**Waterjet cell for carbon boards**

**Who needs it and why**
- Plants that cut carbon-fibre board lose cutting hours and strain backs loading tanks by hand. They want two abrasive waterjet tables tended by one robot arm, delivered as a working cell.
- We sell 12 cells a year. Premium equipment: running hours matter more than purchase price.

**The work**
- One load is three stacks side by side, each 1000 × 328 × 16 mm and about 8 kg.
- Each table holds two loads. The jet reaches every point of them without a second handling.
- Cutting area at least 2200 × 1300 mm per table, positioning at 5 m/min or faster.
- Jet tilt of at least 6° in any direction, against taper.
- Cuts within ±0.3 mm.
- Water at 380 MPa. A fault in a high-pressure pump must not stop both tables.
- Eight hours' cutting per garnet fill.

**The arm**
- 120 kg at the tool face, gripping gear included.
- Tool face to ISO 9409-1-125-6-M10.
- A load stays held if air or power fails.

**The site**
- Floor area 8 × 12 m, ordinary workshop floor. The hall crane lifts 2.5 t.
- 380 V three-phase, 50 Hz, 85 kW; air at 0.6 MPa.
- Spray and garnet grit everywhere.
- Operators load from one side, with the load's top no higher than 1200 mm. The plant fences the other three sides.
- Any stop button halts both tables, the high-pressure water and the arm.

**Build and service**
- We build and service the whole cell, arm included. Motors, reducers, bearings and valves are catalogue units.
- We have machining, sheet metal, welding, painting and assembly halls, and regular suppliers for castings, forgings, gears, mouldings, electronics, heat treatment and plating.

**Design reasoning**

**What the load asks of the arm**

Three stacks weigh 24 kg, but cut parts are small and loose. An arm picking boards with suction would leave parts and offcuts in the tank. So it carries a whole fixture: an aluminium tray 1020 mm square and 200 deep, with six toggle clamps and loose stainless slats that the jet may wear. Gripper, fixture and boards come to about 39 + 32 + 24 = 95 kg, inside the 120.

**Two tables back to back**

With the tables end to end and the arm in front of their joint, the far fixture would lie about 2.5 m along and 1.7 m across, or 3.0 m from the arm. Back to back, with a 1620 mm gap and the arm in it, the farthest station is 2464 mm out. A two-place stand faces the operator, 2.2 m away. Every frame top is at 890 mm, so every load rests at one height, its rim at 1090.

On both tables the boards lie wholly inside the upright jet's field. The far table's farthest station is √(1060² + 2220²) = 2460 mm from the arm. Frames 545 mm nearer would cut that to 1982 mm, but the jet would then cover only 585 of each board's 1000 mm, and the arm would have to turn the fixture half round. While the arm loads a table, the bridge waits at the end next to it with the head off to one side, and the forearm passes some 0.3 m above the beam's covers.

**An arm of castings and bought reducers**

Links of 1150 and 1590 mm, offset 325 at the shoulder, give 3.06 m to the bend axis. Base, turret and lower arm are ductile iron, for stiffness. Elbow, forearm, wrist and hand are A356, because every kilogram out there loads the shoulder. All are sand cast: at 12 a year patterns pay and dies do not. Sand asks for draft, even walls and feeding paths, hence the sleeves round the lower arm's recesses.

- **Swing:** the load alone has 120 × 2.46² = 726 kg m². Reaching 125°/s in one second takes 1580 N m, and the arm itself about as much again. The drive gives 3140, peak 7800; near full speed the 5 kW motor has only some 1900 without overload.
- **Shoulder:** the load at the farthest station takes 120 × 9.81 × 2.14 = 2520 N m; with the links, an estimated 5800. Motor and reducer give 40 × 201 × 0.85 = 6800 up to 36°/s.
- **Elbow:** 120 × 9.81 × 1.62 = 1910 N m from the load, at most 3900 with the arm's own weight, against 4900.
- **Roll and bend:** a fixture on edge, its centre about 340 mm from the bend axis, asks 400 N m. They give 960 and 900.
- **Twist:** the load's roughly 20 kg m² is light work for 540 N m.

The roll reducer's main bearing takes 3920 N m of tilt; load, wrist and forearm make up to about 3000 stretched out. A hard stop doubles that, so the bearing's momentary limit must be checked. The three wrist motors sit above the elbow, close to its axis, where they load it little. Bend runs through a tube and twist through a shaft inside it, then by bevels and belts.

**Holding on when the air goes**

Four 16 mm pins spring inward through the fixture's walls, and air draws them back. Guides leave 1 mm of play each way, so a pin always stands at least 14 mm past its wall. All six motors have spring brakes; the shoulder's holds 72 × 201 = 14 500 N m.

**Driving a jet over 2.5 metres**

The bridge is a 250 × 200 × 8 tube on posts 2994 mm apart. With 150 kg at mid-span it sags 1470 × 2994³ / (48 × 210 000 × 4.52×10⁷) = 0.09 mm. One side drive would let so wide a bridge skew, so each side has its own screw and servo.

The carriage screw is 32 × 10. At 100 mm/s it turns at 600 rpm; as a plain bar 2.64 m long, fixed at one end and supported at the other, it whirls near 870, or 740 at its thread's root of some 27 mm. The usual 80% of that, 590, covers the 500 rpm of 5 m/min but not 600. A 25 mm screw would whirl near 680, too close. Each 2.4 N m servo pushes 2.4 × 2π / 0.010 × 0.9 = 1360 N. The lift gets about 1400 N for some 30 kg, and has a brake.

A full five-axis head needs high-pressure swivels. Taper needs only a few degrees, so two strain wave drives tilt the nozzle ±8° about axes that cross on the jet, and a sprung coil of tube takes the motion; it is drawn plain, its fatigue still to be worked out. They give 22 N m; the head's weight asks about 3.

**Stopping the jet and moving the grit**

About 600 mm of water stops the jet, over loose wear plates. The outer boards overhang these by up to 116 mm and the suction pipe lies bare between them, so more are needed. Tank sides at 45° and two sweep pipes bring spent garnet to a suction pipe in the middle. A shared diaphragm pump lifts it to a settling vessel, and clear water returns.

A full tank holds 3.8 t. With an estimated 2.2 t of table, each of four feet carries 1.5 t against its 3 t rating. Beds are welded S235 tube, with rail pads milled after welding. Tanks are 3 mm stainless and covers 2 mm steel, laser cut and folded. No tooling suits 24 tables a year better.

**A pump for each table**

One large pump would stop both tables, so there are two of 37 kW. Each 25 mm plunger needs 491 mm² × 380 MPa = 187 kN, or 19.9 MPa of oil behind the 112 mm piston; the oil pump gives 21. Each garnet hopper is a pressure pot for 0.3 MPa, so hoses can feed the moving heads.

**Lines that must bend**

Cables run in one chain beside the bed and another behind the beam. High-pressure water runs in 6.35 mm steel tube where it lies still and in hose at 200 mm radius where it moves, low enough to pass under the arm's way. Pleated covers shut the rails, and one lubricator per table feeds every block and nut. The arm's harness rises through the swing reducer's bore.

**Building and servicing it**

Floor ties go down first, then the complete tables. Stand, consoles, pumps, hoppers and sludge unit follow, and the arm goes onto its anchored pedestal. In the arm each reducer is screwed to its housing, then the next link to its output. A dowel clocks each link on its reducer, so encoder zeros survive its removal. The wrist comes off as one unit; its flange has no dowel and its shafts part there, so roll, bend and twist are then zeroed again.

**Check against the brief**

- Jet reaches all of both loads: **missed** under and close beside the clamp hooks, met everywhere else on both tables with the jet upright. At 6° its field shrinks by 158 × tan 6° = 17 mm a side, to x = ±1233, and **misses** boards that reach 1246 and 1241: the near frames must shift 13 mm, the far ones 8. Whether the spots at the hooks may stay uncut is a question for the buyer; if not, another way to hold the boards has to be worked out.
- Cutting area: met, 2500 × 1500. Speed: met, 5 m/min in the plane (6 only if the screw's maker allows it) and 5 in the lift, which on its 5 mm screw takes 5000 / 5 = 1000 rpm of the servo's 3000. Tilt: met, ±8° on both axes.
- ±0.3 mm: to be tested. The fixture's pins have 0.5 mm of play each way, so a camera locates the boards. The carriage yoke bends about 1.1 mrad under the head, and the carriage plate below it by nearly as much again; that is constant and can be calibrated out, but their spring in motion needs measuring.
- 380 MPa: not shown; the oil has 21 − 19.9 = 1.1 MPa left for friction and valve losses, which have to be worked out. Separate supplies: met.
- Garnet: met by calculation. Some 0.12 m³ below the fill valve holds about 270 kg; eight hours at 0.4 kg/min takes 190.
- 120 kg: met at every station. At full reach the shoulder needs an estimated 8200 N m, over its rating and half its peak, so it must wait there on its brake.
- Tool face: met, six M10 on a 125 mm circle. Load held: met by springs and brakes, to be proved by test.
- Floor: met, about 7.0 × 10.1 m, and at most 8 × 10.1 with the curtain moved out. Under the tables' feet it bears 14 700 / 28 400 = 0.5 N/mm²; its hold on the arm's anchors has to be worked out. Crane: met by estimate, heaviest unit some 2.2 t.
- Supply: met by estimate. The water takes 380 MPa × 3.7 L/min = 23 kW a pump, so each draws some 32 kW; with arm and tables that makes about 75 kW. Both pump motors at full rating would exceed the 85. Air: met.
- Load height: met, clamps at 1098 mm. Guarding of the loading side: **missed**. The light curtain stands only about 0.1 m in front of the clamp handles; at a hand's 2 m/s that is 0.06 s, less than the arm takes to stop. It needs to stand farther out, for which the floor has 8 − 7.0 = 1.0 m of room; how far, and how fast the arm may then move at the stand, has to be worked out from its measured stopping time. A person will fit behind the curtain there. Its beams therefore start 0.3 m above the floor, as a gap of 0.5 m would let someone crawl under. Fixed fences must still close the way round its posts as far as the consoles, and the arm may restart only after a reset from outside, out of reach from within.
- Two loads per table: met. Spray and grit: covers and seals to be tested.
- Common stop: one two-channel loop drops tables, pumps and arm; to be validated.
- Catalogue drives and valves: met. Cost: not costed.

Weak spots: nest plates and fixture floors have no shield from the jet and need sacrificial strips; console and pump control doors are screwed on, not hinged; each latch has at most 362 N to draw its pin, less the spring, to be tested with grit on it. The arm's controller stands outside the cell.

**Open points**

The model that follows doesn't have these changes yet:
- The curtain's distance, the fences at its ends and its reset: no release without them.
- The spots at the hooks, which wait for the buyer's answer: no release without it.
- Strips over nest plates and fixture floors, shifted frames, more wear plates.

design.py (build123d, millimetres) builds the pieces and their assembly, and ends with product, the parts list, where each made piece names the folder of its shop programs. Part 1 of 7:

FILE: design.py
"""Twin abrasive waterjet cell, tended by a six-axis arm."""
import functools
import math
from bisect import bisect
from collections import Counter
from itertools import accumulate
from types import SimpleNamespace as Sizes

from build123d import *


def about(width, middle=0):
    return middle - width / 2, middle + width / 2


def circle_of(count, pcd, start=0, at=(0, 0)):
    turns = (math.radians(start + 360 * k / count) for k in range(count))
    return [(at[0] + pcd / 2 * math.cos(a), at[1] + pcd / 2 * math.sin(a)) for a in turns]


def grid(us, vs):
    return [(u, v) for u in us for v in vs]


def row(count, pitch, middle=0):
    return [middle + pitch * (k - (count - 1) / 2) for k in range(count)]


def shifted(unit):
    """The screws of a unit, on the plate that it stands on."""
    return [(unit.at[0] + u, unit.at[1] + v) for u, v in unit.screws]


CLEAR = {3: 3.4, 4: 4.5, 5: 5.5, 6: 6.6, 8: 9, 10: 11, 12: 13.5, 16: 17.5, 20: 22}  # ISO 273 clearance holes
PITCH = {3: 0.5, 4: 0.7, 5: 0.8, 6: 1, 8: 1.25, 10: 1.5, 12: 1.75, 16: 2, 20: 2.5, 24: 3}
CAP_HEAD = {3: 5.5, 4: 7, 5: 8.5, 6: 10, 8: 13, 10: 16, 12: 18, 16: 24, 20: 30}  # ISO 4762
LOCK_NUT = {5: (8, 4.7, 6.2), 6: (10, 5.2, 7), 10: (16, 8.4, 11.4)}  # ISO 7040: across flats, thread, height
CLINCH = {5: 6.4, 6: 8.7}  # holes for self-clinching nuts
KEY = Sizes(w=6, length=14, proud=2.5, way=2.8)  # DIN 6885 A; this one size is drawn on all shafts
SHEET = 2  # covers and cabinets
EDGE_BREAK = 0.3  # on cut edges that a hand meets
GROMMET = 80  # the hole for a loom

# AC servos: flange, pilot, bolt circle, screw, flange thickness, length, shaft and its length
SERVO_MAIN = Sizes(side=180, pilot=114.3, pcd=200, m=12, t=18, length=250, shaft=35, out=40)
SERVO_WRIST = Sizes(side=100, pilot=95, pcd=115, m=8, t=12, length=190, shaft=19, out=45)
SERVO_TABLE = Sizes(side=80, pilot=70, pcd=90, m=6, t=8, length=135, shaft=19, out=35)
SERVO_LIFT = Sizes(side=60, pilot=50, pcd=70, m=5, t=7, length=130, shaft=14, out=30)
SERVO_TILT = Sizes(side=40, pilot=30, pcd=46, m=4, t=6, length=75, shaft=8, out=20)

# The arm. Its frame: x forward, y to its left, z up from the underside of the base
ARM_AT = (-560, 0, 400)
POSE = Sizes(swing=14, shoulder=12, forearm=13)
SHOULDER = (325, 650)
LOWER_ARM, ELBOW_RISE, FOREARM, FLANGE_OUT = 1150, 300, 1590, 225
# Cycloidal reducers: flange, its thickness, pilot and its depth, height to the output face, output hub, bore; bolt circles (count, diameter, thread)
SWING_GEAR = Sizes(d=440, t=30, pilot=360, sink=40, high=70, hub=330, bore=100, case=(12, 405, 16), out=(12, 260, 16), ratio=185)
SHOULDER_GEAR = Sizes(d=395, t=28, pilot=330, sink=40, high=70, hub=300, bore=0, case=(20, 362, 12), out=(16, 195, 16), ratio=201)
ELBOW_GEAR = Sizes(d=325, t=28, pilot=265, sink=40, high=70, hub=240, bore=0, case=(16, 297, 12), out=(12, 185, 16), ratio=201)
ROLL_GEAR = Sizes(d=250, t=18, pilot=190, sink=30, high=45, hub=170, bore=44, case=(12, 217, 10), out=(8, 135, 12), ratio=81)
BEND_GEAR = Sizes(d=190, t=14, pilot=145, sink=25, high=45, hub=130, bore=26, case=(12, 170, 8), out=(8, 95, 10), ratio=81)
TWIST_GEAR = Sizes(d=160, t=14, pilot=120, sink=25, high=45, hub=108, bore=0, case=(8, 142, 8), out=(6, 58, 10), ratio=105)
PILOT_PLAY, BOND_PLAY = 0.1, 0.04  # on the diameter: comes off each spigot; room for retaining compound
HOLD_DOWN = 5.5  # holes by which a casting is screwed to the machine table
BACK, REGISTER, INPUT_D = 12, 4, 50  # a reducer's back plate; how far its hub enters the next link; its input gear
BASE = Sizes(side=640, foot=45, top=200, deck=160, room=236, box=335, window=(150, 80), window_z=100)
BOX_POCKET = Sizes(floor=35, sill=25)  # cores out the foot under the socket window
BASE_BOLTS = [p for a, b in ((280, 190), (190, 280)) for p in grid((-a, a), (-b, b))]  # 8 x M20
BASE_DOWEL = Sizes(d=12, length=40, at=grid([0], about(594)))  # the arm's datum on its pedestal
LINK_DOWEL = Sizes(d=10, length=20, deep=12)  # one clocks each link on its reducer, so that the encoders' zero outlasts a repair
REAM = 0.01  # a dowel's hole is this much over its size
BASE_PLATE_SCREWS = grid(about(180), about(90, BASE.window_z))
TURRET = Sizes(under=BASE.top - REGISTER + SWING_GEAR.high, r=280, floor=335, motor=(-150, 0), wall=20, barrel=202, side=130, cable=(318, 85))
TURRET_ROWS = [(300, -262, 262, -70, 262, 2.05, 4), (400, -256, 335, -70, 256, 2.2, 4), (500, -190, 440, -70, 215, 2.6, 4), (600, -70, 485, -70, 160, 3, 4),
               (700, 70, 478, -66, 122, 3.4, 4), (800, 250, 400, -45, 85, 3, 3)]
GEAR_FACE, MOTOR_FACE, MOTOR_POCKET = -85, 20, 256  # shoulder and elbow: two faces, in y, and the pocket's diameter
CUP = Sizes(wall=15, web=22, pad=224, bore=80, ring=33, holds=circle_of(4, 241))  # the motor's cup inside a joint's barrel
TURRET_HOLDS = circle_of(24, 486)[11:22:2]
LINK = Sizes(face=GEAR_FACE - ELBOW_GEAR.high + REGISTER, mid=-225, back=-300, floor=-190, recess=230, wall=14, sleeve=17, low=185, high=168, ports=[(-52, 390), (-70, 760)], port=70, harness=-337,
             holds=[(-95, 300), (-10, 300), (-110, 850), (-25, 850)])
LINK_ROWS = [(90, -150, 140, -292, -160, 4, 4), (260, -160, 85, -298, -157, 4, 4), (575, -185, 35, -300, -160, 4, 4), (880, -185, 45, -298, -158, 4, 4), (1070, -138, 120, -292, -160, 4, 4)]
CAP_SCREWS = circle_of(4, 262, 45)
ELBOW = Sizes(barrel=180, side=115, rear=290, front=420, plate=15, spacer=75, wall=14)
ELBOW_HOLDS = Sizes(at=[p for start in (-30, 90) for p in circle_of(12, ROLL_GEAR.case[1], start, (0, ELBOW_RISE))[:2]], head=18, sunk=7)  # through flat faces; roll reducer and motor plate seal them
FEED_PAD = Sizes(x=348, y=128, z=320, w=70)  # inside the gearbox; it joins the front ring to its riser
GEARBOX_ROWS = [(290, 185, 470, -108, 172, 3.4, 3.4), (350, 178, 466, -118, 166, 2.9, 2.9), (420, 175, 425, -125, 125, 2, 2)]
WEB_ROWS = [(40, -160, 160, -62, 92, 4, 4), (150, -120, 172, -64, 92, 4, 4), (250, -10, 180, -66, 90, 4, 4), (295, 50, 186, -66, 88, 3.8, 3.8), (330, 100, 240, -66, 85, 3.5, 3.5), (385, 195, 270, -45, 55, 3, 3)]
SPUR = Sizes(module=2, pinion=35, wheel=70, face=20, hub=24, backlash=0.15, tight=0.06, set_screw=23.5)
SPUR_CENTRES = SPUR.module * (SPUR.pinion + SPUR.wheel) / 2
WRIST_MOTORS = {"roll": (0, ELBOW_RISE + SPUR_CENTRES), "bend": (SPUR_CENTRES, ELBOW_RISE), "twist": (0, ELBOW_RISE)}
MOTOR_PLATE = [(-90, 205, 30), (80, 205, 30), (162, 243, 20), (162, 357, 20), (60, 462, 20), (-60, 462, 20), (-90, 380, 30)]
MOTOR_PLATE_SCREWS = [(-68, 228), (75, 225), (88, 388), (-72, 385)]
MOTOR_PLATE_DOWELS = [(110, 240), (-58, 425)]  # they set the centre distance of the roll gears
SPACER = Sizes(dowels=grid([0], about(76)), coupling=50, set_screws=(10, 40), access=31)  # the twist motor's spacer and the coupling in it
BEND_PLANE, ROLL_PLANE = ELBOW.rear + 4, ELBOW.rear + 28  # rear faces of the two spur pairs
TUBE = Sizes(start=490, end=FOREARM - 300, flange=22, spigot=130, pilot=176, rear=(12, 214, 10), front=(12, 168, 8))
DRIVE_TUBE, DRIVE_SHAFT, ROLL_SLEEVE, TUBE_BEARING = (35, 23), 19, 60, 55
SHAFT_BUSHES = (0, 520)  # in the tube; they keep the twist shaft from whirling at 4640 rpm
WRIST = Sizes(root=TUBE.end - FOREARM, cross=-215, seat=-120, floor=-160, side=-215, box=110, belt_bend=-169, belt_twist=-193, pulley=66, idler=22)
BELT = Sizes(bend=20, twist=15, rims=3)  # the bend belt pulls 390 N at rated torque and 910 N at peak
NEEDLE = Sizes(d=27, w=16)  # NK 19/16 in the bend reducer's sleeve; it carries the cross shaft 10 from the middle of its pulley
IDLERS = grid([-130], about(WRIST.pulley + 5 + WRIST.idler))  # one on the back of each belt
CROSS_SCREWS = circle_of(4, 124, 0, (WRIST.cross, 0))
WRIST_HOLDS = circle_of(4, 110, 45) + grid([-112], about(100))
WRIST_COVER_SCREWS = [(92, 0), (0, 92), (0, -92), (-120, 84), (-120, -84), (WRIST.cross - 55, 55), (WRIST.cross - 55, -55)]
HAND = Sizes(face=WRIST.seat + BEND_GEAR.high - REGISTER, side=58, floor=-60, r=84, seat=150, window=120, holds=grid([98], about(50)))
HAND_CAP_SCREWS = circle_of(4, 144, 45)
TOOL_FLANGE = Sizes(d=160, pcd=125, centring=80, deep=14, thick=FLANGE_OUT - HAND.seat - TWIST_GEAR.high + REGISTER)  # ISO 9409-1-125-6-M10
GUARD_SCREWS = circle_of(12, 300)[1:5:3]
PEDESTAL = Sizes(top=700, foot=700, plate=20, column=500, wall=10, anchor=22)  # holes for eight M20 floor anchors, below the arm's own bolts
GRIPPER = Sizes(spacer=40, plate=15, ladder=20, length=1210, width=720, latch_x=514, latch_y=290, latch=(70, 60, 84), stroke=25, pin=16, gap=10)
LATCH_SCREWS = grid(about(44, GRIPPER.latch[0] / 2), about(40))
GRIPPER_SCREWS = grid(about(360), about(220))
GUIDE = Sizes(x=511, y=150, t=15, size=50, lead=(8, 20), screws=grid((12, 38), [0]))  # they leave the fixture 1 of play each way, so each pin stands 14 or more past its wall
LATCH_VALVE = Sizes(at=(0, 120), size=(100, 36, 32), screws=grid(about(116), [0]))
SMALL_SOCKETS = {"Stop socket": (0, BASE.window_z + 29), "Air inlet": (0, BASE.window_z - 29)}  # on the base's socket plate

# Fixture. Its frame: z = 0 on the rim, the strips along x
FIXTURE = Sizes(side=1020, deep=200, wall=4, floor=6, bay=337, stack=16, pins=grid(about(500), about(500)), pin=30, pin_hole=31, latch_hole=18)  # the holes take up 0.5 and 1 of welding error
STRIP = (1000, 328)
SLATS = [y for bay in row(3, FIXTURE.bay) for y in about(240, bay)]
SLAT = Sizes(t=3, high=60, ear=40, play=0.4)  # the jet wears them; they hang loose in slots of the end walls
FIXTURE_RIB = Sizes(at=about(480), t=6, out=20, z=(-190, -70))
CLAMP = Sizes(ys=row(3, 430), z=-95, screws=grid(about(36), [0]), pivot=(18, 62), w=18, hook=8, opens=90)

# A table. Its frame: the middle of the bed on the floor, x along the bridge, the front toward -y
TABLE_Y = 2050
# The jet covers x +-1250 and y -1040 to 460, and all boards lie inside that.
# While the arm loads a table, the bridge waits at its +y end and the arm reaches over it
TABLES = [Sizes(name="near", turn=0, bridge=465, carriage=500, frames=(-745, 510), frames_y=-170, loaded=1),
          Sizes(name="far", turn=180, bridge=-660, carriage=-320, frames=(-500, 740), frames_y=-170, loaded=1)]
BED = Sizes(x=1832, y=1240, top=930, beam=200, leg=150, leg_y=1035, leg_z=130, wall=8, tie=80, tie_z=190, length=2400)
TANK = Sizes(x=1497, y=1195, rim=965, ledge=100, floor=BED.tie_z + BED.tie, t=3, deck=540, ribs=row(4, 760), rails=2400, water=885)
# The jet dies in 600 of water. Sloping sides and two sweep pipes bring the spent garnet to the suction pipe in the middle
SLOPE = TANK.deck - TANK.floor - TANK.t  # at 45 degrees
PIPE_IN_TANK = Sizes(d=60.3, wall=3, z=TANK.floor + 70, sweeps=about(1520), suction=(13, row(8, 380)), jets=(5.5, row(16, 190)))  # DN50
STAND_PIPE = Sizes(x=1280, y=-470, z=600, r=120)  # the overflow; it leaves under the side beam
TANK_PORTS = [*grid((0, *PIPE_IN_TANK.sweeps), [PIPE_IN_TANK.z]), (STAND_PIPE.y, STAND_PIPE.z)]  # sludge drain, two returns and overflow
WEAR_PLATE = Sizes(size=(740, 680), t=5, at=grid(row(3, 760), about(760)), grips=grid(about(500), [0]))  # loose on the floor
COVER = Sizes(inner=1550, top=1110, low=190, back=1060, screws=[300, 650])
FOOT = Sizes(d=190, m=20, plate=20)
RAIL = Sizes(w=23, h=22, high=40, block=84, pitch=60, holes=grid(about(35), about(35)))  # size 25, ISO 12090-1
# Screw drives: screw, lead, nut body, flange, flats, bolt circle and thread, journal, bearing, drive end, axis and slide above the bed, housing, its pad, screws
LONG_DRIVE = Sizes(name="Long", d=32, lead=10, nut=50, flange=80, flats=62, pcd=65, m=8, journal=25, bearing=52, race=15, end=20, axis=48, gap=90,
                   w=120, h=86, length=120, pad=8, bolt=8, bolt_length=90, sunk=5, block=96, coupling=45, servo=SERVO_TABLE, motor="Table servo", motor_screw=16)
LIFT_DRIVE = Sizes(name="Lift", d=20, lead=5, nut=36, flange=58, flats=44, pcd=47, m=6, journal=15, bearing=35, race=11, end=12, axis=31, gap=65,
                   w=100, h=62, length=105, pad=0, bolt=6, bolt_length=70, sunk=7, block=76, coupling=32, servo=SERVO_LIFT, motor="Lift servo", motor_screw=20)
NUT = Sizes(block=60, flange=12, length=90, bumper=20, cap=6, end_block=25)
BRIDGE_AXIS = Sizes(name="Bridge", drive=LONG_DRIVE, lo=-720, hi=780, blocks=190, rail=1920, plate=20)
CARRIAGE_AXIS = Sizes(name="Carriage", drive=LONG_DRIVE, lo=-1250, hi=1250, blocks=160, rail=2880, plate=20)
LIFT_AXIS = Sizes(name="Lift", drive=LIFT_DRIVE, lo=1370, hi=1550, blocks=120, rail=400, plate=15)
LIFT_AT = 1400  # the nozzle is then 12 over the boards; it cuts at 3
PAD = Sizes(w=40, shoulder=4, length=960)  # the pads of rails and screws are milled together after welding; a rail lies against its pad's shoulder
SWITCH_GAP = 3  # from limit switch to nut block where the bumper is met; it trips at 8. The other end has a bumper and a soft limit
# Bellows: pleats, their depth, and those from one stiffener to the next. A pleat opens to 1.7 times its depth and shuts to 2.5
SIDE_PLEATS = Sizes(count=40, deep=25, stiffener=5)  # 100 to 1700, where a side way asks for 118 to 1678
BEAM_PLEATS = Sizes(count=64, deep=25, stiffener=8)  # 160 to 2720, for 168 to 2668
LIFT_PLEATS = Sizes(count=12, deep=12, stiffener=0)  # 30 to 245, for 45 to 225
FABRIC = 3  # its thickness, taken across the way
SIDE = Sizes(rail=1668, screw=1756, bellows=(1578, 1843), bellows_z=(932, 1090))
SADDLE = Sizes(z=BED.top + LONG_DRIVE.gap, x=(1420, 1815), y=160, post=1497, bolts=grid((1450, 1544), about(260)), cheek_screws=(1450, 1540))
BEAM = Sizes(w=250, h=200, z=1200, length=3560, rail=86, post=(120, 200), foot=15, bellows_w=266, bellows_z=(1402, 1530))
HOUSING = Sizes(x=(1545, 1834), low=935, top=1560, box=1975, box_z=(1135, 1360), light=(1720, -60), oiler=(1905, -40))
OILER_SCREWS = grid([-HOUSING.oiler[0]], about(200, HOUSING.oiler[1]))
CARRIAGE = Sizes(w=250, z=BEAM.z + BEAM.h + LONG_DRIVE.gap, front=-165, back=230, upright=(1215, 1870), foot=4, rail=75, cover=1800, yoke=1535,
                 riser=(50, 90), risers=grid(about(180), [180]), screws=(-20, 100))
YOKE_BOLTS = [(x, y + v) for x, y in CARRIAGE.risers for v in about(54)]
LIFT_PLATE_Z = (1290, 1560)
HOOD = Sizes(x=130, front=-400, r=16, back=CARRIAGE.front - 1, tab=-250, z=(1335, 1900), screws=(1380, 1530), pot=(-290, 1640), pot_screws=420)
HEAD = Sizes(y=-320, pivot=1255, tip=1100, a_face=112, b_face=-402, plate=12, clamp=20, screws=(1310, 1370), tilt=8)
TILT_GEAR = Sizes(d=90, t=25, body=60, hub=50, out=34, case=circle_of(4, 76), hub_screws=circle_of(4, 36, 45), ratio=100)
TILT_HUB = Sizes(d=26, flat=3.5, screw=6, z=-11, turn=20, port=8, plug=6)  # the wave generator's set screw bears on the flat of the motor's shaft; a port in the case lets the key in
CAMERA = Sizes(x=290, y=-495, column=80, z=(1420, 1880), ring=210, ring_z=1200, screws=(1560, 1650))
SIDE_CHAIN = Sizes(at=-1920, low=705, r=200, fixed=-100, straight=1700)
BEAM_CHAIN = Sizes(at=185, low=1279.5, r=90, fixed=0, straight=1520)
WHIP = Sizes(hose=15, r=200, lane=247, fixed=-60, clamp=(30, 36, 30), eye=(-345, 2060))  # the high-pressure hose rolls beside the beam's chain, low under the arm's way
OIL = Sizes(line=4, port=5.5, high=13, screws=grid(about(56), [0]), saddle=(1612, -40), carriage=(0, 62), lift=(0, 1535))  # a distributor on each slide feeds its blocks and nut through the plate
CHAIN = Sizes(w=80, h=45, end=50, bracket=8, screws=about(40))
CARRIAGE_HOLE, WRAP_HOLE, UPRIGHT_HOLE, HOOD_HOLE, CAMERA_WAY = (50, [(-38, BEAM_CHAIN.at)]), -60, -80, (-80, -300), (-100, 1620)  # cable ways
STATION = Sizes(side=860, tube=50, wall=3, top=890, plate=8, sole=6)
FLOOR_TIE = Sizes(at=about(2000), w=150, h=60, reach=TABLE_Y - BED.leg_y + BED.tie / 2, plate=8, screws=about(100))
LIGHT = Sizes(d=50, stem=150, tier=48)

# Loading stand and light curtain. The curtain guards the loading side only; the buyer fences the other three
STAND = Sizes(at=(-2680, 45), length=2610, rail=(100, 200), top=410, leg=100, stations=[-760, 555], loaded=0, pan=300)
CURTAIN = Sizes(x=-3380, ys=(-1495, 1620), foot=230, plate=10, post=50, wall=3, top=1580, bar=40, z=(270, 1560), screws=(560, 1480))

# A console. Its frame: the middle of the cabinet on the floor, the operator at -x
CONSOLES = [(-3090, -2535), (-3060, 2600)]
CONSOLE = Sizes(x=250, y=375, low=60, floor=6, top=1075, lip=30, header=25, feet=grid(about(450), about(660)), fan=(-25, 695), screws=grid(about(716), (130, 1000)), lock=(-230, 500),
                outlet=(0, 150), inlet=(200, 150), stop=(40, -300), switch=(-100, 700), desk_hole=(190, 100))
VISOR = [(-75, CONSOLE.top), (60, 1420), (CONSOLE.x, 1490), (CONSOLE.x, CONSOLE.top)]
MONITOR = Sizes(x=75, w=480, z=(1170, 1400), screws=grid([100], about(120)))
FAN = Sizes(side=120, deep=38, filter=6, screws=grid(about(105), about(105)))
# What stands on the rack: width, height and depth, and where
RACK = Sizes(x=200, t=3, z=(240, 1030), earth=(300, 280))
DRIVE = Sizes(size=(60, 170, 170), at=grid(row(6, 95), [900]))
COMPUTER = Sizes(size=(250, 180, 90), at=[(-170, 640)])
SUPPLY = Sizes(size=(115, 215, 50), at=[(240, 640)])
DIN_RAIL = Sizes(length=400, at=(0, 380), units={"Main breaker": (54, -120), "Contactor": (45, -30), "Safety relay": (22.5, 40), "Control breaker": (18, 90)})
SAFETY_CONTROLLER = (45, 135)  # on the far console's rail
BOARD = Sizes(size=(100, 80), holes=grid(about(90), about(70)), at=(70, 640), standoff=10, t=1.6)

# A pump. Its frame: x = 0 at the control end, y = 0 in the middle, the front toward -y
PUMPS = [(270, -4475), (300, 4705)]
PUMP = Sizes(length=1720, y=415, frame=80, foot=62, deck=170, seam=410, control_top=1090, top=1030, r=90, lid_low=790, feet=grid((385, 1640), about(750)), lip=25)
FOOT_PAD = PUMP.deck - 8 - PUMP.frame - PUMP.foot
PUMP_DOOR = Sizes(y=408, z=(92, 1045), screws=grid(about(740), (230, 950)), lock=(-375, 880), switch=(197, 739))
PUMP_FRONT = Sizes(screws=grid((PUMP.seam + 14, PUMP.length - 18), (220, 740)), locks=grid((PUMP.seam + 140, PUMP.length - 70), [620]))
BUTTONS = {"Start button": (172, 810), "Off button": (252, 810), "Stop button": (332, 810)}
TOUCH_PANEL = Sizes(at=(215, 680), size=(190, 130), opening=(172, 112), screws=grid(about(180), about(90)))
LID = Sizes(hinge_y=8, hinge_z=PUMP.top + 9, hinge=1280, window=(1240, 250), window_y=-180, tape=1, handles=(750, 1428), handle_z=822, grip=120, screws=row(4, 400))
LID_X = (PUMP.seam + PUMP.length) / 2
LID_FRAME = Sizes(length=1264, deep=30, rib=3, bar=8)  # two ribs carry the lid past its window
FILLER = (520, 330)
# Inside
OIL_MOTOR = Sizes(at=(800, -170), pad=20, axis=200, d=390, length=700, feet=grid(about(305), about(430)))  # frame size 200, on its own foot plate
OIL_TANK = Sizes(x=(450, 1680), y=(90, 390), top=560, t=3, lid=8)
SHELF = Sizes(y=-170, w=280, z=720)
INTENSIFIER = Sizes(piston=112, plunger=25, stroke=100, barrel=130, cap=55, side=160, end=430, feet=grid(about(315), about(196)), switches=grid(about(140), [0]), boss=74)  # 20:1
MANIFOLD = Sizes(at=(720, 200), size=(220, 150, 130), screws=grid(about(180), about(110)))
COOLER = Sizes(at=(1280, 172), d=110, length=520, screws=grid(about(300), about(132)))
ATTENUATOR = Sizes(at=(1280, 305), d=110, length=700, screws=grid(about(560), about(132)))
ATTENUATOR_PORTS = {"Pressure transducer": 150, "Dump valve": 250}
PORT_Z = ATTENUATOR.d + 31
OIL_SWITCH = (520, 140)
PUMP_FAN = Sizes(at=(-190, 470), d=220, deep=100, side=256, screws=grid(about(236), about(236)))  # it draws off the motor's 2.8 kW with the air 12 K warmer
WATER_FILTER = Sizes(at=[(1480, -362), (1620, -362)], d=90, high=330, screws=grid(about(108), [0]))
PUMP_RACK = Sizes(x=PUMP.seam - 40, z=(350, 980), rail=(0, 860), earth=(-300, 780), units={"Pump contactor": -25, "Safety relay": 40, "Control breaker": 90})
STARTER = Sizes(size=(150, 280, 200), at=[(-180, 520)])
ISOLATOR = Sizes(size=(90, 90, 80), at=[(-PUMP_DOOR.switch[0], PUMP_DOOR.switch[1])], shaft=8)
MOTOR_WAY, SIGNAL_WAY, PIPE_WAY, PUMP_INLET, PUMP_STOP_SOCKET = (-20, 600), (285, 835), (1590, 20), (90, 420), (170, 420)
PLC = Sizes(size=(170, 110, 80), at=[(160, 620)])
SUCTION, HAND_HOLE = (1400, PUMP.deck + OIL_MOTOR.pad + OIL_MOTOR.axis), 200  # in the front and the back of the oil tank
HINGE_RAIL = Sizes(tube=40, wall=5, y=LID.hinge_y + 22, x=(PUMP.seam - 1, PUMP.length - 3))

# Garnet hoppers and the sludge unit
# A hopper is a pressure pot for 0.3 MPa: garnet poured into the funnel falls through the fill valve, which the air lifts shut; the air then drives the garnet out below
HOPPERS = [(2800, -2075), (2820, 2130)]
HOPPER = Sizes(d=600, t=3, z=(420, 1225), cone=200, skirt=25, mouth=60, leg=50, leg_top=590, legs=(-90, 30, 150), foot=8, lid=630, lid_skirt=20, regulator=(-80, 800), vent=(-45, 900), relief=(60, 900), handle=(160, 55, 12))
FUNNEL = Sizes(mouth=120, flat=115, high=160, ring=200, t=15, flange=8, screws=circle_of(6, 165))  # the fill valve is screwed on from above and leaves a hand hole
SIGHT_GAUGE = Sizes(at=(-140, 995), size=(30, 260, 18), stubs=about(210))
HOPPER_PORTS = [(20.2, *HOPPER.regulator), (27.2, *HOPPER.vent), (20.2, *HOPPER.relief), *((20.2, SIGHT_GAUGE.at[0], SIGHT_GAUGE.at[1] + v) for v in SIGHT_GAUGE.stubs)]
SLUDGE = Sizes(front=2200, y=460, tube=80, base_z=140, rear=3160, top=1690, rail_z=1300, rail_end=3050, brace=60, brace_z=700, low_rail=50, low_z=835, low_end=3280, panel=(1265, 1694),
               knobs=grid(row(5, 100, -95), row(3, 78, 1490)), knob=30, chute=(2330, 3040), pump_at=(2260, 800), outrigger=600, lever=2460)
SLUDGE_FEET = grid([SLUDGE.front], about(2 * SLUDGE.y)) + grid([SLUDGE.rear], about(2 * SLUDGE.outrigger))
CHUTE_SLIDE = Sizes(length=460, slope=18, lip=10)  # it sheds the grit over the chute's open end
LOW_RAIL_FROM = SLUDGE.front + SLUDGE.tube / 2 + SLUDGE.low_z - SLUDGE.brace_z + SLUDGE.brace / math.sqrt(2)
VESSEL = Sizes(at=(2800, 0), d=630, t=4, z=(1330, 2150), dome=140, cone=260, valves=(1750, 1870), port=1540, hose=(-45, 2100), regulator=(165, 1660))

# Cables and hoses
LOOM = Sizes(pitch=9, bend=50, floor=26, riser=(-1600, -210), under=620, turn_x=-160, top=1760)
FLOOR_WAYS = [[(-2600, -2535), (-2480, -2535), (-2450, -1000), (-2050, 0), (-1400, 100), (-1300, -1300), (-1100, -1800)], [(-2500, 2600), (-2300, 2600), (-1300, 2500), (800, 2050)]]  # from each console to under its table


CUT = Mode.SUBTRACT
EX, EY, EZ = Vector(1, 0, 0), Vector(0, 1, 0), Vector(0, 0, 1)
ALONG = {"X": EX, "Y": EY, "Z": EZ}
MIDDLE = [(0, 0)]


def level(axis, at):
    """The sketch plane square to an axis. Its points are (y, z) for X, (x, z) for Y and (x, y) for Z."""
    return {"X": Plane.YZ.offset(at), "Y": Plane.XZ.offset(-at), "Z": Plane.XY.offset(at)}[axis]


def figure(plane, corners):
    """A polygon; a corner's third number is its radius."""
    with BuildSketch(plane) as sketch:
        Polygon(*[c[:2] for c in corners], align=None)
        for c in corners:
            if len(c) > 2 and c[2]:
                fillet(sketch.vertices().sort_by_distance((c[0], c[1], 0))[0], c[2])
    return sketch.sketch


def oblong(us, vs, r=0):
    return [(us[0], vs[0], r), (us[1], vs[0], r), (us[1], vs[1], r), (us[0], vs[1], r)]


def prism(axis, corners, span, mode=Mode.ADD):
    extrude(figure(level(axis, min(span)), corners), abs(span[1] - span[0]), dir=ALONG[axis], mode=mode)


def block(xs, ys, zs, mode=Mode.ADD):
    prism("Z", oblong(xs, ys), zs, mode)


def rounds(axis, d, span, at=MIDDLE, mode=Mode.ADD):
    with BuildSketch(level(axis, min(span))) as sketch:
        with Locations(*at):
            Circle(d / 2)
    extrude(sketch.sketch, abs(span[1] - span[0]), dir=ALONG[axis], mode=mode)


def holes(axis, d, span, at=MIDDLE):
    """Plain holes; at a thread's major diameter they are tapped."""
    rounds(axis, d, span, at, CUT)


def slots(axis, size, span, at, r=0):
    with BuildSketch(level(axis, min(span))) as sketch:
        with Locations(*at):
            RectangleRounded(*size, r) if r else Rectangle(*size)
    extrude(sketch.sketch, abs(span[1] - span[0]), dir=ALONG[axis], mode=CUT)


def turned(profile, axis="Z", at=(0, 0), mode=Mode.ADD):
    """Revolves a half section (radius, place along the axis)."""
    plane = level(axis, 0)
    origin = plane.from_local_coords(at)
    half = Plane(origin, x_dir=plane.x_dir, z_dir=plane.x_dir.cross(ALONG[axis]))
    revolve(figure(half, profile), Axis(origin, ALONG[axis]), mode=mode)


def seat(axis, d, mouth, floor, at=(0, 0)):
    """A fitted bore with its lead-in."""
    inward = math.copysign(1, floor - mouth)
    turned([(0, mouth), (d / 2 + 1, mouth), (d / 2, mouth + inward), (d / 2, floor), (0, floor)], axis, at, CUT)


def strip_section(path, t):
    """The section of a sheet along a path, its thickness to the left. A corner's third number is its inside radius; 1.5 t if left out."""
    points = [Vector(*p[:2]) for p in path]
    lefts = [(b - a).normalized().rotate(Axis.Z, 90) for a, b in zip(points, points[1:])]
    near, far = [], []
    for k, p in enumerate(points):
        a, b = lefts[max(k - 1, 0)], lefts[min(k, len(lefts) - 1)]
        q, bend = p + (a + b) * (t / (1 + a.dot(b))), a.cross(b).Z
        r = path[k][2] if len(path[k]) > 2 else 1.5 * t
        near.append((p.X, p.Y, (r + t * (bend > 0)) * (abs(bend) > 1e-6)))
        far.append((q.X, q.Y, (r + t * (bend < 0)) * (abs(bend) > 1e-6)))
    return near + far[::-1]


def folded(axis, path, span, t=SHEET):
    prism(axis, strip_section(path, t), span)


def box_tube(axis, w, h, wall, span):
    """EN 10219 hollow section about the axis."""
    prism(axis, oblong(about(w), about(h), 2 * wall), span)
    prism(axis, oblong(about(w - 2 * wall), about(h - 2 * wall), wall), span, CUT)


def lobe(axis, a, b, span, mode=Mode.ADD):
    """Two circles (u, v, radius) and the tangents between them."""
    reach = Vector(b[0] - a[0], b[1] - a[1])
    lean = math.degrees(math.acos((a[2] - b[2]) / reach.length))
    on = lambda c, turn: Vector(*c[:2]) + reach.normalized().rotate(Axis.Z, turn) * c[2]
    with BuildSketch(level(axis, min(span))) as sketch:
        with BuildLine():
            ThreePointArc(on(a, lean), on(a, 180), on(a, -lean))
            Line(on(a, -lean), on(b, -lean))
            ThreePointArc(on(b, -lean), on(b, 0), on(b, lean))
            Line(on(b, lean), on(a, lean))
        make_face()
    extrude(sketch.sketch, abs(span[1] - span[0]), dir=ALONG[axis], mode=mode)


def key_on(d, span):
    """The key of a bought shaft along z."""
    block((d / 2 - 2, d / 2 + KEY.proud), about(KEY.w), span)


def keyed_bore(d, span):
    holes("Z", d, span)
    block((0, d / 2 + KEY.way), about(KEY.w), span, CUT)


def section(x, y0, y1, z0, z1, n, mid, slope):
    """The outline across X at x: y0 to y1 wide at mid, z0 to z1 high. n: 2 an ellipse, 6 nearly square. Both halves lean in from mid by the draft."""
    y, half, edges = (y0 + y1) / 2, (y1 - y0) / 2, []
    for high, power in zip((z1 - mid, z0 - mid), n):
        lean = min(slope * abs(high), 0.6 * half)
        turns = [k * math.pi / 200 for k in range(201)]
        rise = [abs(math.sin(t)) ** (2 / power) if 0 < k < 200 else 0 for k, t in enumerate(turns)]
        fine = [Vector(x, y + (half - lean * r) * math.copysign(abs(math.cos(t)) ** (2 / power), math.cos(t)), mid + high * r) for t, r in zip(turns, rise)]
        run = [0, *accumulate((b - a).length for a, b in zip(fine, fine[1:]))]
        spots = [(bisect(run, s := run[-1] * k / 12) - 1, s) for k in range(1, 12)]
        points = [fine[0], *(fine[i] + (fine[i + 1] - fine[i]) * ((s - run[i]) / (run[i + 1] - run[i])) for i, s in spots), fine[-1]]
        ways = [Vector(0, -lean, way * high).normalized() * (run[-1] / 12) for way in (1, -1)]
        edges.append(Edge.make_spline(points, ways, parameters=list(range(13)), scale=False))
    return Wire(edges)


def even(rows, count=14):
    """Rows at even steps, on curves that pass through the given ones and never overshoot them."""
    rates = [[(v - u) / (b[0] - a[0]) for u, v in zip(a, b)] for a, b in zip(rows, rows[1:])]
    slopes = [rates[0], *([2 * p * q / (p + q) if p * q > 0 else 0 for p, q in zip(a, b)] for a, b in zip(rates, rates[1:])), rates[-1]]
    for i in range(count):
        s = rows[0][0] + i * (rows[-1][0] - rows[0][0]) / (count - 1)
        k = min(bisect([r[0] for r in rows], s), len(rows) - 1) - 1
        h = rows[k + 1][0] - rows[k][0]
        t = (s - rows[k][0]) / h
        yield [(1 + 2 * t) * (1 - t) ** 2 * a + t * (1 - t) ** 2 * h * p + t * t * (3 - 2 * t) * b + t * t * (t - 1) * h * q for a, b, p, q in zip(rows[k], rows[k + 1], slopes[k], slopes[k + 1])]


def hull(axis, rows, mid=0, wall=0):
    """A cast body, parted at y = mid, lofted along X or Z through rows (place, from, to across, from, to in y, fullness toward +y and -y). With wall: the room inside."""
    rows = list(even(rows))
    frame = Plane((0, 0, 0), x_dir=ALONG[axis], z_dir=EY)
    wires = []
    for k, (s, u0, u1, y0, y1, *n) in enumerate(rows):
        a, b = rows[max(k - 1, 0)], rows[min(k + 1, len(rows) - 1)]
        steep = [math.hypot(1, (b[i] - a[i]) / (b[0] - a[0])) for i in range(1, 5)]
        u0, u1, y0, y1 = (v + wall * f * sign for v, f, sign in zip((u0, u1, y0, y1), steep, (1, -1, 1, -1)))
        u0, u1 = (u0, u1) if axis == "Z" else (-u1, -u0)
        wires.append(frame * section(s, u0, u1, y0, y1, n, mid, 0.04 * max(steep[:2])))
    return Solid.make_loft(wires)


def barrel(r, y0, y1, mid, at=(0, 0), edge=10):
    """A joint's round housing along y, drafted 2 degrees from the parting."""
    lean = math.tan(math.radians(2))
    turned([(0, y0), (r - lean * (mid - y0), y0, edge), (r, mid), (r - lean * (y1 - mid), y1, edge), (0, y1)], "Y", at)


def facing(origin, z_dir, x_dir=None):
    return Plane(origin, x_dir=x_dir or (EY if abs(Vector(z_dir).X) > 0.9 else EX), z_dir=z_dir).location


# Standard parts

def make_cap_screw(m, length):
    with BuildPart() as screw:
        r = CAP_HEAD[m] / 2
        turned([(0, -length), (m / 2 - 0.6, -length), (m / 2, 0.6 - length), (m / 2, 0), (r, 0), (r, 0.9 * m), (r - 0.1 * m, m), (0, m)])
        prism("Z", circle_of(6, 0.9 * m), (0.45 * m, m), CUT)
    return screw.part


def make_button_screw(m, length):
    with BuildPart() as screw:
        r, high = {4: 3.8, 5: 4.75, 6: 5.25, 8: 7}[m], 0.55 * m
        turned([(0, -length), (m / 2 - 0.6, -length), (m / 2, 0.6 - length), (m / 2, 0), (r, 0), (r, 0.15 * high), (0.9 * r, 0.4 * high), (0.4 * r, high), (0, high)])
    return screw.part


def make_parallel_key():
    with BuildPart() as key:
        lobe("X", (0, (KEY.w - KEY.length) / 2, KEY.w / 2), (0, (KEY.length - KEY.w) / 2, KEY.w / 2), (KEY.proud - KEY.w, KEY.proud))
    return key.part


def keyseat(d, z):
    lobe("X", (0, z + (KEY.w - KEY.length) / 2, KEY.w / 2), (0, z + (KEY.length - KEY.w) / 2, KEY.w / 2), (d / 2 + KEY.proud - KEY.w, d), CUT)


def make_ring(bore, outside, width):
    with BuildPart() as ring:
        rounds("Z", outside, (0, width))
        holes("Z", bore, (0, width))
    return ring.part


def servo_holes(s, at=(0, 0)):
    return circle_of(4, s.pcd, 45, at)


def make_servo_case(s):
    """The flange's face lies on z = 0, the shaft points to +z, the plugs to +y."""
    across, stator = s.pcd - 2.3 * s.m, -0.78 * s.length
    with BuildPart() as case:
        prism("Z", oblong(about(s.side), about(s.side), s.side / 8), (-s.t, 0))
        prism("Z", circle_of(8, across / math.cos(math.pi / 8), 22.5), (stator, -s.t))
        turned([(0, stator), (0, -s.length), (0.38 * across, -s.length, s.side / 16), (0.42 * across, stator)])  # brake and encoder
        rounds("Z", s.pilot, (0, 2.5))
        block(about(0.3 * s.side), (0.3 * across, across / 2 + 0.16 * s.side), (stator, stator + 0.35 * s.side))  # power and encoder plugs
        holes("Z", CLEAR[s.m], (-s.t, 0), servo_holes(s))
        holes("Z", s.shaft + 0.1, (stator - 5, 2.5))
        holes("Z", 0.55 * across + 1, (stator + 14.9, -s.t - 9.9))
    return case.part


def make_lock_nut(m):
    flats, thread, high = LOCK_NUT[m]
    with BuildPart() as nut:
        prism("Z", circle_of(6, flats / math.cos(math.radians(30))), (0, thread))
        rounds("Z", 0.9 * flats, (thread, high))
        holes("Z", m, (0, high))
    return nut.part


def make_clinch_nut(m):
    body, high = {5: (8.7, 2), 6: (11, 4)}[m]
    with BuildPart() as nut:
        turned([(m / 2, -0.9), (CLINCH[m] / 2, -0.9), (CLINCH[m] / 2, 0), (body / 2, 0), (body / 2, high), (m / 2, high)])
    return nut.part


def make_edge_grommet(d):
    with BuildPart() as grommet:
        turned([(d / 2 - 2, -4), (d / 2 + 0.3, -4), (d / 2 + 0.3, 0), (d / 2 + 4, 0), (d / 2 + 4, 2), (d / 2 - 2, 2)])
    return grommet.part


def make_earth_stud():
    with BuildPart() as stud:
        turned([(0, 0), (6, 0), (6, 4), (3, 4), (3, 16), (0, 16)])
        prism("Z", circle_of(6, 11.5), (4, 9))
    return stud.part


def make_servo_rotor(s):
    across, stator = s.pcd - 2.3 * s.m, -0.78 * s.length
    with BuildPart() as rotor:
        rounds("Z", s.shaft, (stator - 4, s.out))
        rounds("Z", 0.55 * across, (stator + 15, -s.t - 10))
        if s.side >= 100:
            key_on(s.shaft, (s.out - 28, s.out - 2))
        if s is SERVO_TILT:
            block((TILT_HUB.flat, s.shaft), about(s.shaft), (s.out - 14, s.out), CUT)
    return rotor.part


def make_coupling(d, length, first, second):
    with BuildPart() as coupling:
        rounds("Z", d, (0, length))
        for z in (0.36 * length, 0.6 * length):
            turned(oblong((d / 2 - 1, d), (z, z + 0.04 * length)), mode=CUT)
        holes("Z", first, (0, length / 2))
        holes("Z", second, (length / 2, length))
    return coupling.part


# The arm

def bolt_circle(pattern, at=(0, 0)):
    return circle_of(pattern[0], pattern[1], 180 / pattern[0], at)


def link_dowel(axis, g, span, at=(0, 0)):
    """The dowel's hole, between two screws of a reducer's output."""
    holes(axis, LINK_DOWEL.d + REAM, span, [(at[0] + g.out[1] / 2, at[1])])


def make_reducer_case(g, inlet, inlet_at=(0, 0)):
    """Seats on z = 0 with its pilot toward -z."""
    inside, back, pilot = g.hub / 2 + 0.05, BACK - g.sink, (g.pilot - PILOT_PLAY) / 2
    with BuildPart() as case:
        turned([(0, -g.sink), (pilot - 1, -g.sink), (pilot, 1 - g.sink), (pilot, 0), (g.d / 2, 0), (g.d / 2, g.t), (g.pilot / 2, g.t), (g.pilot / 2, g.high - 6),
                (inside, g.high - 6), (inside, g.t + 0.05), (inside + 3, g.t + 0.05), (inside + 3, -0.05), (inside, -0.05), (inside, back), (0, back)])
        holes("Z", CLEAR[g.case[2]], (0, g.t), bolt_circle(g.case))
        holes("Z", inlet + 0.2, (-g.sink, back), [inlet_at])
        if g.bore > inlet:
            holes("Z", g.bore, (-g.sink, back))
    return case.part


def make_reducer_output(g):
    r, back, spigot = g.hub / 2, BACK - g.sink + 0.5, (g.hub - PILOT_PLAY) / 2
    with BuildPart() as output:
        turned([(g.bore / 2, back), (r, back), (r, 0), (r + 3, 0), (r + 3, g.t), (spigot, g.t), (spigot, g.high - 1), (spigot - 1, g.high), (g.bore / 2, g.high)])
        holes("Z", g.out[2], (g.high - 2.8 * g.out[2], g.high), bolt_circle(g.out))
        link_dowel("Z", g, (g.high - LINK_DOWEL.deep, g.high))
    return output.part


def make_input_gear(length):
    """Sits on a main servo's shaft, in that motor's frame."""
    with BuildPart() as gear:
        rounds("Z", INPUT_D, (6, length))
        keyed_bore(SERVO_MAIN.shaft, (6, min(SERVO_MAIN.out + 1, length)))
    return gear.part


def make_input_sleeve(g, d, length, needle=False):
    with BuildPart() as sleeve:
        rounds("Z", d, (-length, BACK - g.sink))
        key_on(d, (2 - length, 16 - length))
        holes("Z", g.bore, (-length, BACK - g.sink))
        if needle:
            holes("Z", NEEDLE.d, (-length, NEEDLE.w - length))
    return sleeve.part


def gear_seat(axis, g, face, inward, at=(0, 0)):
    seat(axis, g.pilot, face, face + inward * (g.sink + 2), at)
    holes(axis, g.case[2], (face, face + inward * 2.4 * g.case[2]), bolt_circle(g.case, at))


def motor_seat(axis, s, face, inward, at=(0, 0)):
    seat(axis, s.pilot, face, face + inward * 6, at)
    holes(axis, s.m, (face, face + inward * 2.2 * s.m), servo_holes(s, at))


def main_drive_seats(g, at):
    """Shoulder and elbow: reducer from -y, motor from +y."""
    gear_seat("Y", g, GEAR_FACE, 1, at)
    motor_seat("Y", SERVO_MAIN, MOTOR_FACE, -1, at)
    holes("Y", HOLD_DOWN, (MOTOR_FACE - CUP.web, MOTOR_FACE), [(at[0] + u, at[1] + v) for u, v in CUP.holds])


def joint_room(g, at, r, side):
    """Hollows a barrel of radius r. The ring that takes the reducer and the motor's cup stay."""
    ring, cup, floor = GEAR_FACE + CUP.ring, MOTOR_POCKET / 2, MOTOR_FACE - 3
    turned([(0, ring), (r - 17, ring, 8), (r - 17, side - CUP.wall, 8), (0, side - CUP.wall)], "Y", at)
    turned([(0, MOTOR_FACE - CUP.web), (cup + CUP.wall, MOTOR_FACE - CUP.web, 12), (cup + CUP.wall, 300), (0, 300)], "Y", at, CUT)
    holes("Y", 2 * r - 10, (GEAR_FACE, ring), [at])
    turned([(0, GEAR_FACE - 40), (g.pilot / 2 - 4, GEAR_FACE - 40), (g.pilot / 2 - 4, ring + 1), (CUP.bore / 2, ring + 1), (CUP.bore / 2, MOTOR_FACE), (0, MOTOR_FACE)], "Y", at)
    turned([(0, MOTOR_FACE), (CUP.pad / 2, MOTOR_FACE), (CUP.pad / 2, floor), (cup, floor), (cup, side + 100), (0, side + 100)], "Y", at)


@functools.cache
def base_skin():
    half, lean = BASE.side / 2, 2
    with BuildPart() as skin:
        loft([figure(level("Z", z), oblong(about(2 * (half - d)), about(2 * (half - d)), 70 - d)) for z, d in ((0, 0), (BASE.foot, lean))])
        turned([(0, 20), (272, 20), (262, 110, 60), (218, BASE.top, 8), (0, BASE.top)])
        loft([figure(level("Z", z), oblong((-BASE.box, -150), about(w), 8)) for z, w in ((0, 226), (165, 214))])
    return skin.part


@functools.cache
def base_room():
    with BuildPart() as room:
        turned([(0, -60), (BASE.room, -60), (BASE.room, 20), (BASE.room - 7, 105, 40), (BASE.room - 37, BASE.deck, 10), (SWING_GEAR.bore / 2, BASE.deck), (SWING_GEAR.bore / 2, BASE.top + 50), (0, BASE.top + 50)])
        prism("X", oblong(about(BASE.window[0]), about(BASE.window[1], BASE.window_z), 15), (-BASE.box - 70, -180))
        prism("X", oblong(about(BASE.window[0]), (BOX_POCKET.floor, BASE.window_z), 15), (BOX_POCKET.sill - BASE.box, -180))
    return room.part


def make_arm_base():
    with BuildPart() as base:
        add(base_skin())
        add(base_room(), mode=CUT)
        seat("Z", SWING_GEAR.hub, BASE.top, BASE.top - REGISTER)
        holes("Z", CLEAR[16], (BASE.deck, BASE.top), bolt_circle(SWING_GEAR.out))
        holes("Z", CLEAR[20], (0, BASE.foot), BASE_BOLTS)
        holes("Z", BASE_DOWEL.d + REAM, (0, BASE.foot), BASE_DOWEL.at)
        link_dowel("Z", SWING_GEAR, (BASE.deck, BASE.top))
        holes("X", 6, (-BASE.box, 15 - BASE.box), BASE_PLATE_SCREWS)
    return base.part


def make_socket_plate():
    with BuildPart() as plate:
        prism("X", oblong(about(206), about(116, BASE.window_z), 8), (-BASE.box - 4, -BASE.box))
        holes("X", CLEAR[6], (-BASE.box - 4, -BASE.box), BASE_PLATE_SCREWS)
        holes("X", 48.4, (-BASE.box - 4, -BASE.box), grid(about(76), [BASE.window_z]))
        holes("X", 12.5, (-BASE.box - 4, -BASE.box), list(SMALL_SOCKETS.values()))
    return plate.part


def make_harness_socket():
    with BuildPart() as socket:
        turned([(0, -30), (24, -30), (24, 0), (31, 0), (31, 6), (27, 6), (27, 34), (22, 34), (22, 12), (0, 12)])
    return socket.part


def make_bulkhead(bore):
    """An M12 socket or air fitting, its collar on z = 0."""
    with BuildPart() as socket:
        turned([(0, -14), (6, -14), (6, 0), (9, 0), (9, 5), (7, 5), (7, 20), (0, 20)])
        holes("Z", bore, (8, 20))
    return socket.part


def make_panel_nut(m):
    with BuildPart() as nut:
        prism("Z", circle_of(6, m + 14), (-6, 0))
        holes("Z", m, (-6, 0))
    return nut.part


@functools.cache
def turret_skin():
    with BuildPart() as skin:
        turned([(0, TURRET.under), (TURRET.r, TURRET.under), (TURRET.r, 316, 10), (120, TURRET.floor - 3), (0, TURRET.floor - 3)])
        rounds("Z", CUP.pad, (300, TURRET.floor), [TURRET.motor])
        add(hull("Z", TURRET_ROWS))
        barrel(TURRET.barrel, GEAR_FACE, TURRET.side, 0, SHOULDER)
        turned([(0, 100), (150, 100), (143, 165, 5), (0, 165)], "Y", SHOULDER)  # collar round the motor
    return skin.part


@functools.cache
def turret_room():
    with BuildPart() as room:
        add(hull("Z", TURRET_ROWS, wall=TURRET.wall))
        joint_room(SHOULDER_GEAR, SHOULDER, TURRET.barrel, TURRET.side)
        prism("Z", oblong((-360, -22), (-330, 130), 60), (300, 760))  # well of the swing motor
        block((-400, 400), (-400, 400), (290, TURRET.floor - 3), CUT)
        holes("Z", CUP.pad, (300, TURRET.floor), [TURRET.motor])
        rounds("Z", 50, (490, 540), [TURRET.cable])  # way of the shoulder motor's cable
        rounds("Z", SWING_GEAR.bore, (TURRET.under, TURRET.floor + 4))
        rounds("Z", SWING_GEAR.pilot - 8, (TURRET.under - 40, TURRET.under + SWING_GEAR.sink - 2))
        turned([(SWING_GEAR.d / 2 + 4, TURRET.under - 40), (TURRET.r - 16, TURRET.under - 40), (TURRET.r - 16, 298, 8), (SWING_GEAR.d / 2 + 4, 298, 8)])
    return room.part


def make_turret():
    with BuildPart() as turret:
        add(turret_skin())
        add(turret_room(), mode=CUT)
        gear_seat("Z", SWING_GEAR, TURRET.under, 1)
        holes("Z", HOLD_DOWN, (TURRET.under, TURRET.floor), TURRET_HOLDS)
        seat("Z", SERVO_MAIN.pilot, TURRET.floor, TURRET.floor - 6, TURRET.motor)
        holes("Z", SERVO_MAIN.m, (TURRET.floor - 22, TURRET.floor), servo_holes(SERVO_MAIN, TURRET.motor))
        holes("Z", 56, (TURRET.under + SWING_GEAR.sink, TURRET.floor), [TURRET.motor])
        main_drive_seats(SHOULDER_GEAR, SHOULDER)
    return turret.part


LINK_ENDS, LINK_GEARS = [(0, 0), (0, LOWER_ARM)], [SHOULDER_GEAR, ELBOW_GEAR]


@functools.cache
def lower_arm_skin():
    with BuildPart() as skin:
        add(hull("Z", LINK_ROWS, LINK.mid))
        for at, r in zip(LINK_ENDS, (LINK.low, LINK.high)):
            barrel(r, LINK.back, LINK.face, LINK.mid, at)
    return skin.part


@functools.cache
def lower_arm_room():
    with BuildPart() as room:
        add(hull("Z", LINK_ROWS, LINK.mid, LINK.wall))
        for at, r in zip(LINK_ENDS, (LINK.low, LINK.high)):
            holes("Y", 2 * r - 40, (-400, 0), [at])
            turned(oblong((LINK.recess / 2 + LINK.sleeve, r - LINK.wall - 2), (LINK.back + 20, LINK.face - 20), 6), "Y", at)  # the sleeve round the recess feeds the back wall as it freezes
        rounds("Y", LINK.port, (LINK.back - 40, LINK.mid), LINK.ports)  # the harness goes in and out here
    return room.part


def make_lower_arm():
    with BuildPart() as link:
        add(lower_arm_skin())
        add(lower_arm_room(), mode=CUT)
        for at, g in zip(LINK_ENDS, LINK_GEARS):
            seat("Y", g.hub, LINK.face, LINK.face - REGISTER, at)
            holes("Y", LINK.recess, (LINK.back, LINK.floor), [at])
            holes("Y", CLEAR[16], (LINK.floor, LINK.face), bolt_circle(g.out, at))
            link_dowel("Y", g, (LINK.floor, LINK.face), at)
            holes("Y", 6, (LINK.back, LINK.back + 15), [(u, v + at[1]) for u, v in CAP_SCREWS])
        holes("Y", HOLD_DOWN, (LINK.back - 5, LINK.face), LINK.holds)
    return link.part


def make_cap(d, screws, middle=0):
    with BuildPart() as cap:
        rounds("Z", d, (0, 3))
        holes("Z", CLEAR[6], (0, 3), screws)
        if middle:
            holes("Z", middle, (0, 3))
    return cap.part


def make_harness_clamp():
    """Grips the harness on the joint's axis, where turning asks for the least slack."""
    high = LINK.back - 3 - LINK.harness
    with BuildPart() as clamp:
        turned([(0, -12), (11, -12), (11, 0), (17, 0), (17, 14), (0, 14)])
        rounds("Y", 54, about(40), [(0, high)])
        holes("Y", 42, about(40), [(0, high)])
    return clamp.part


def make_port_grommet():
    r = LINK.port / 2
    with BuildPart() as grommet:
        turned([(r - 6, -18), (r + 0.5, -18), (r + 0.5, 0), (r + 6, 0), (r + 6, 4), (r - 6, 4, 3)])
    return grommet.part


def make_idler(height, belt):
    """Its roller begins at that height over the floor of the belt room."""
    r, top = WRIST.idler / 2, height + belt + BELT.rims
    with BuildPart() as idler:
        turned([(0, -13), (4, -13), (4, 0), (7, 0), (7, height), (r, height), (r, top), (0, top)])
        prism("Z", circle_of(6, 6.9), (top - 6, top), CUT)
    return idler.part


@functools.cache
def elbow_skin():
    with BuildPart() as skin:
        add(hull("X", GEARBOX_ROWS))
        add(hull("X", WEB_ROWS))
        barrel(ELBOW.barrel, GEAR_FACE, ELBOW.side, 0)
    return skin.part


@functools.cache
def elbow_room():
    with BuildPart() as room:
        add(hull("X", GEARBOX_ROWS, wall=ELBOW.wall))
        block((ELBOW.front - CUP.ring, 500), (-200, 200), (0, 500), CUT)
        prism("X", oblong((FEED_PAD.y, 200), about(FEED_PAD.w, FEED_PAD.z), 8), (FEED_PAD.x, 500), CUT)
        add(hull("X", WEB_ROWS[:5], wall=ELBOW.wall))
        block((0, ELBOW.rear + 27), (-200, 200), (160, 500), CUT)
        joint_room(ELBOW_GEAR, (0, 0), ELBOW.barrel, ELBOW.side)
        rounds("X", 164, (ELBOW.rear - 50, ELBOW.front + 50), [WRIST_MOTORS["twist"]])
        for axis in ("roll", "bend"):
            lobe("X", (*WRIST_MOTORS["twist"], 60), (*WRIST_MOTORS[axis], 43), (ELBOW.rear - 50, ROLL_PLANE + SPUR.face + 8))
    return room.part

def make_elbow_housing():
    with BuildPart() as housing:
        add(elbow_skin())
        add(elbow_room(), mode=CUT)
        main_drive_seats(ELBOW_GEAR, (0, 0))
        gear_seat("X", ROLL_GEAR, ELBOW.front, -1, WRIST_MOTORS["twist"])
        holes("X", 10, (ELBOW.rear, ELBOW.rear + 25), MOTOR_PLATE_SCREWS)
        holes("X", LINK_DOWEL.d + REAM, (ELBOW.rear, ELBOW.rear + LINK_DOWEL.deep), MOTOR_PLATE_DOWELS)
        holes("Y", 8, (ELBOW.side - 22, ELBOW.side), GUARD_SCREWS)
        holes("X", HOLD_DOWN, (ELBOW.rear, ELBOW.front), ELBOW_HOLDS.at)
        r, floor = ELBOW_HOLDS.head / 2, ELBOW.front - ELBOW_HOLDS.sunk
        for at in ELBOW_HOLDS.at:  # the heads lie below the cut, in the point of a 118 degree drill
            turned([(0, ELBOW.front), (r, ELBOW.front), (r, floor), (0, floor - r / math.tan(math.radians(59)))], "X", at, CUT)
    return housing.part


def make_harness_guard():
    (a, b), (c, d) = GUARD_SCREWS
    with BuildPart() as guard:
        prism("Y", [(a + 30, b - 28, 12), (a + 22, b + 22, 12), (-20, 440, 25), (-125, 425, 25), (-175, 220, 25), (c - 10, d - 22, 12), (c + 40, d + 8, 12), (20, 150, 60), (a - 16, b + 20, 20), (a - 16, b - 28, 12)], (ELBOW.side, ELBOW.side + 10))
        prism("Y", [(75, 170, 8), (-36, 410, 12), (-102, 400, 12), (-145, 228, 12), (-85, 170, 12)], (ELBOW.side, ELBOW.side + 10), CUT)
        holes("Y", CLEAR[8], (ELBOW.side, ELBOW.side + 10), GUARD_SCREWS)
    return guard.part


def make_motor_plate():
    span = (ELBOW.rear - ELBOW.plate, ELBOW.rear)
    with BuildPart() as plate:
        prism("X", MOTOR_PLATE, span)
        holes("X", CLEAR[10], span, MOTOR_PLATE_SCREWS)
        holes("X", LINK_DOWEL.d + REAM, span, MOTOR_PLATE_DOWELS)
        holes("X", LINK_DOWEL.d + REAM, span, [(u, v + ELBOW_RISE) for u, v in SPACER.dowels])
        for axis, at in WRIST_MOTORS.items():
            holes("X", SERVO_WRIST.m, span, servo_holes(SERVO_WRIST, at))
            holes("X", 48 if axis == "twist" else 80, span, [at])
            if axis == "twist":
                seat("X", TUBE_BEARING + BOND_PLAY, ELBOW.rear, ELBOW.rear - 10, at)  # bearing 6907
            else:
                seat("X", SERVO_WRIST.pilot, span[0], span[0] + 4, at)
    return plate.part


def make_motor_spacer():
    with BuildPart() as spacer:
        block(about(SERVO_WRIST.side), about(SERVO_WRIST.side), (0, ELBOW.spacer))
        seat("Z", SERVO_WRIST.pilot, 0, 4)
        holes("Z", 50, (0, ELBOW.spacer))
        holes("Z", CLEAR[8], (0, ELBOW.spacer), servo_holes(SERVO_WRIST))
        holes("Z", LINK_DOWEL.d + REAM, (ELBOW.spacer - LINK_DOWEL.deep, ELBOW.spacer), SPACER.dowels)
        holes("X", 8, (-SERVO_WRIST.side / 2, 0), [(0, SPACER.access)])  # the key reaches the coupling's set screw here
    return spacer.part


def gear_blank(teeth, bore, hub=0):
    tip, r = SPUR.module * (teeth + 2) / 2, bore / 2
    boss = [(20, SPUR.face), (20, SPUR.face + hub)] if hub else []
    return [(r + 0.5, 0), (tip, 0), (tip, SPUR.face), *boss, (r + 0.5, SPUR.face + hub), (r, SPUR.face + hub - 0.5), (r, 0.5)]


def make_spur_gear(teeth, bore, hub=0):
    """Involute teeth of 20 degrees, the first one on +x."""
    pitch, alpha = SPUR.module * teeth / 2, math.radians(20)
    base, root, tip = pitch * math.cos(alpha), pitch - 1.25 * SPUR.module, pitch + SPUR.module
    involute = lambda r: math.tan(a := math.acos(min(base / r, 1))) - a
    half = lambda r: (math.pi * SPUR.module / 2 - SPUR.backlash) / (2 * pitch) + involute(pitch) - involute(r)
    polar = lambda r, a: (r * math.cos(a), r * math.sin(a))
    with BuildPart() as gear:
        with BuildSketch():
            with BuildLine():
                for k in range(teeth):
                    a, b = 2 * math.pi * k / teeth, 2 * math.pi * (k + 1) / teeth
                    ThreePointArc(*(polar(r, a - half(r)) for r in (root, pitch, tip)))
                    Line(polar(tip, a - half(tip)), polar(tip, a + half(tip)))
                    ThreePointArc(*(polar(r, a + half(r)) for r in (tip, pitch, root)))
                    Line(polar(root, a + half(root)), polar(root, b - half(root)))
            make_face()
        extrude(amount=SPUR.face + hub)
        turned(gear_blank(teeth, bore, hub), mode=Mode.INTERSECT)
        keyed_bore(bore, (0, SPUR.face + hub))
        if hub:
            holes("Y", 6, (0, 21), [(0, SPUR.set_screw)])
    return gear.part
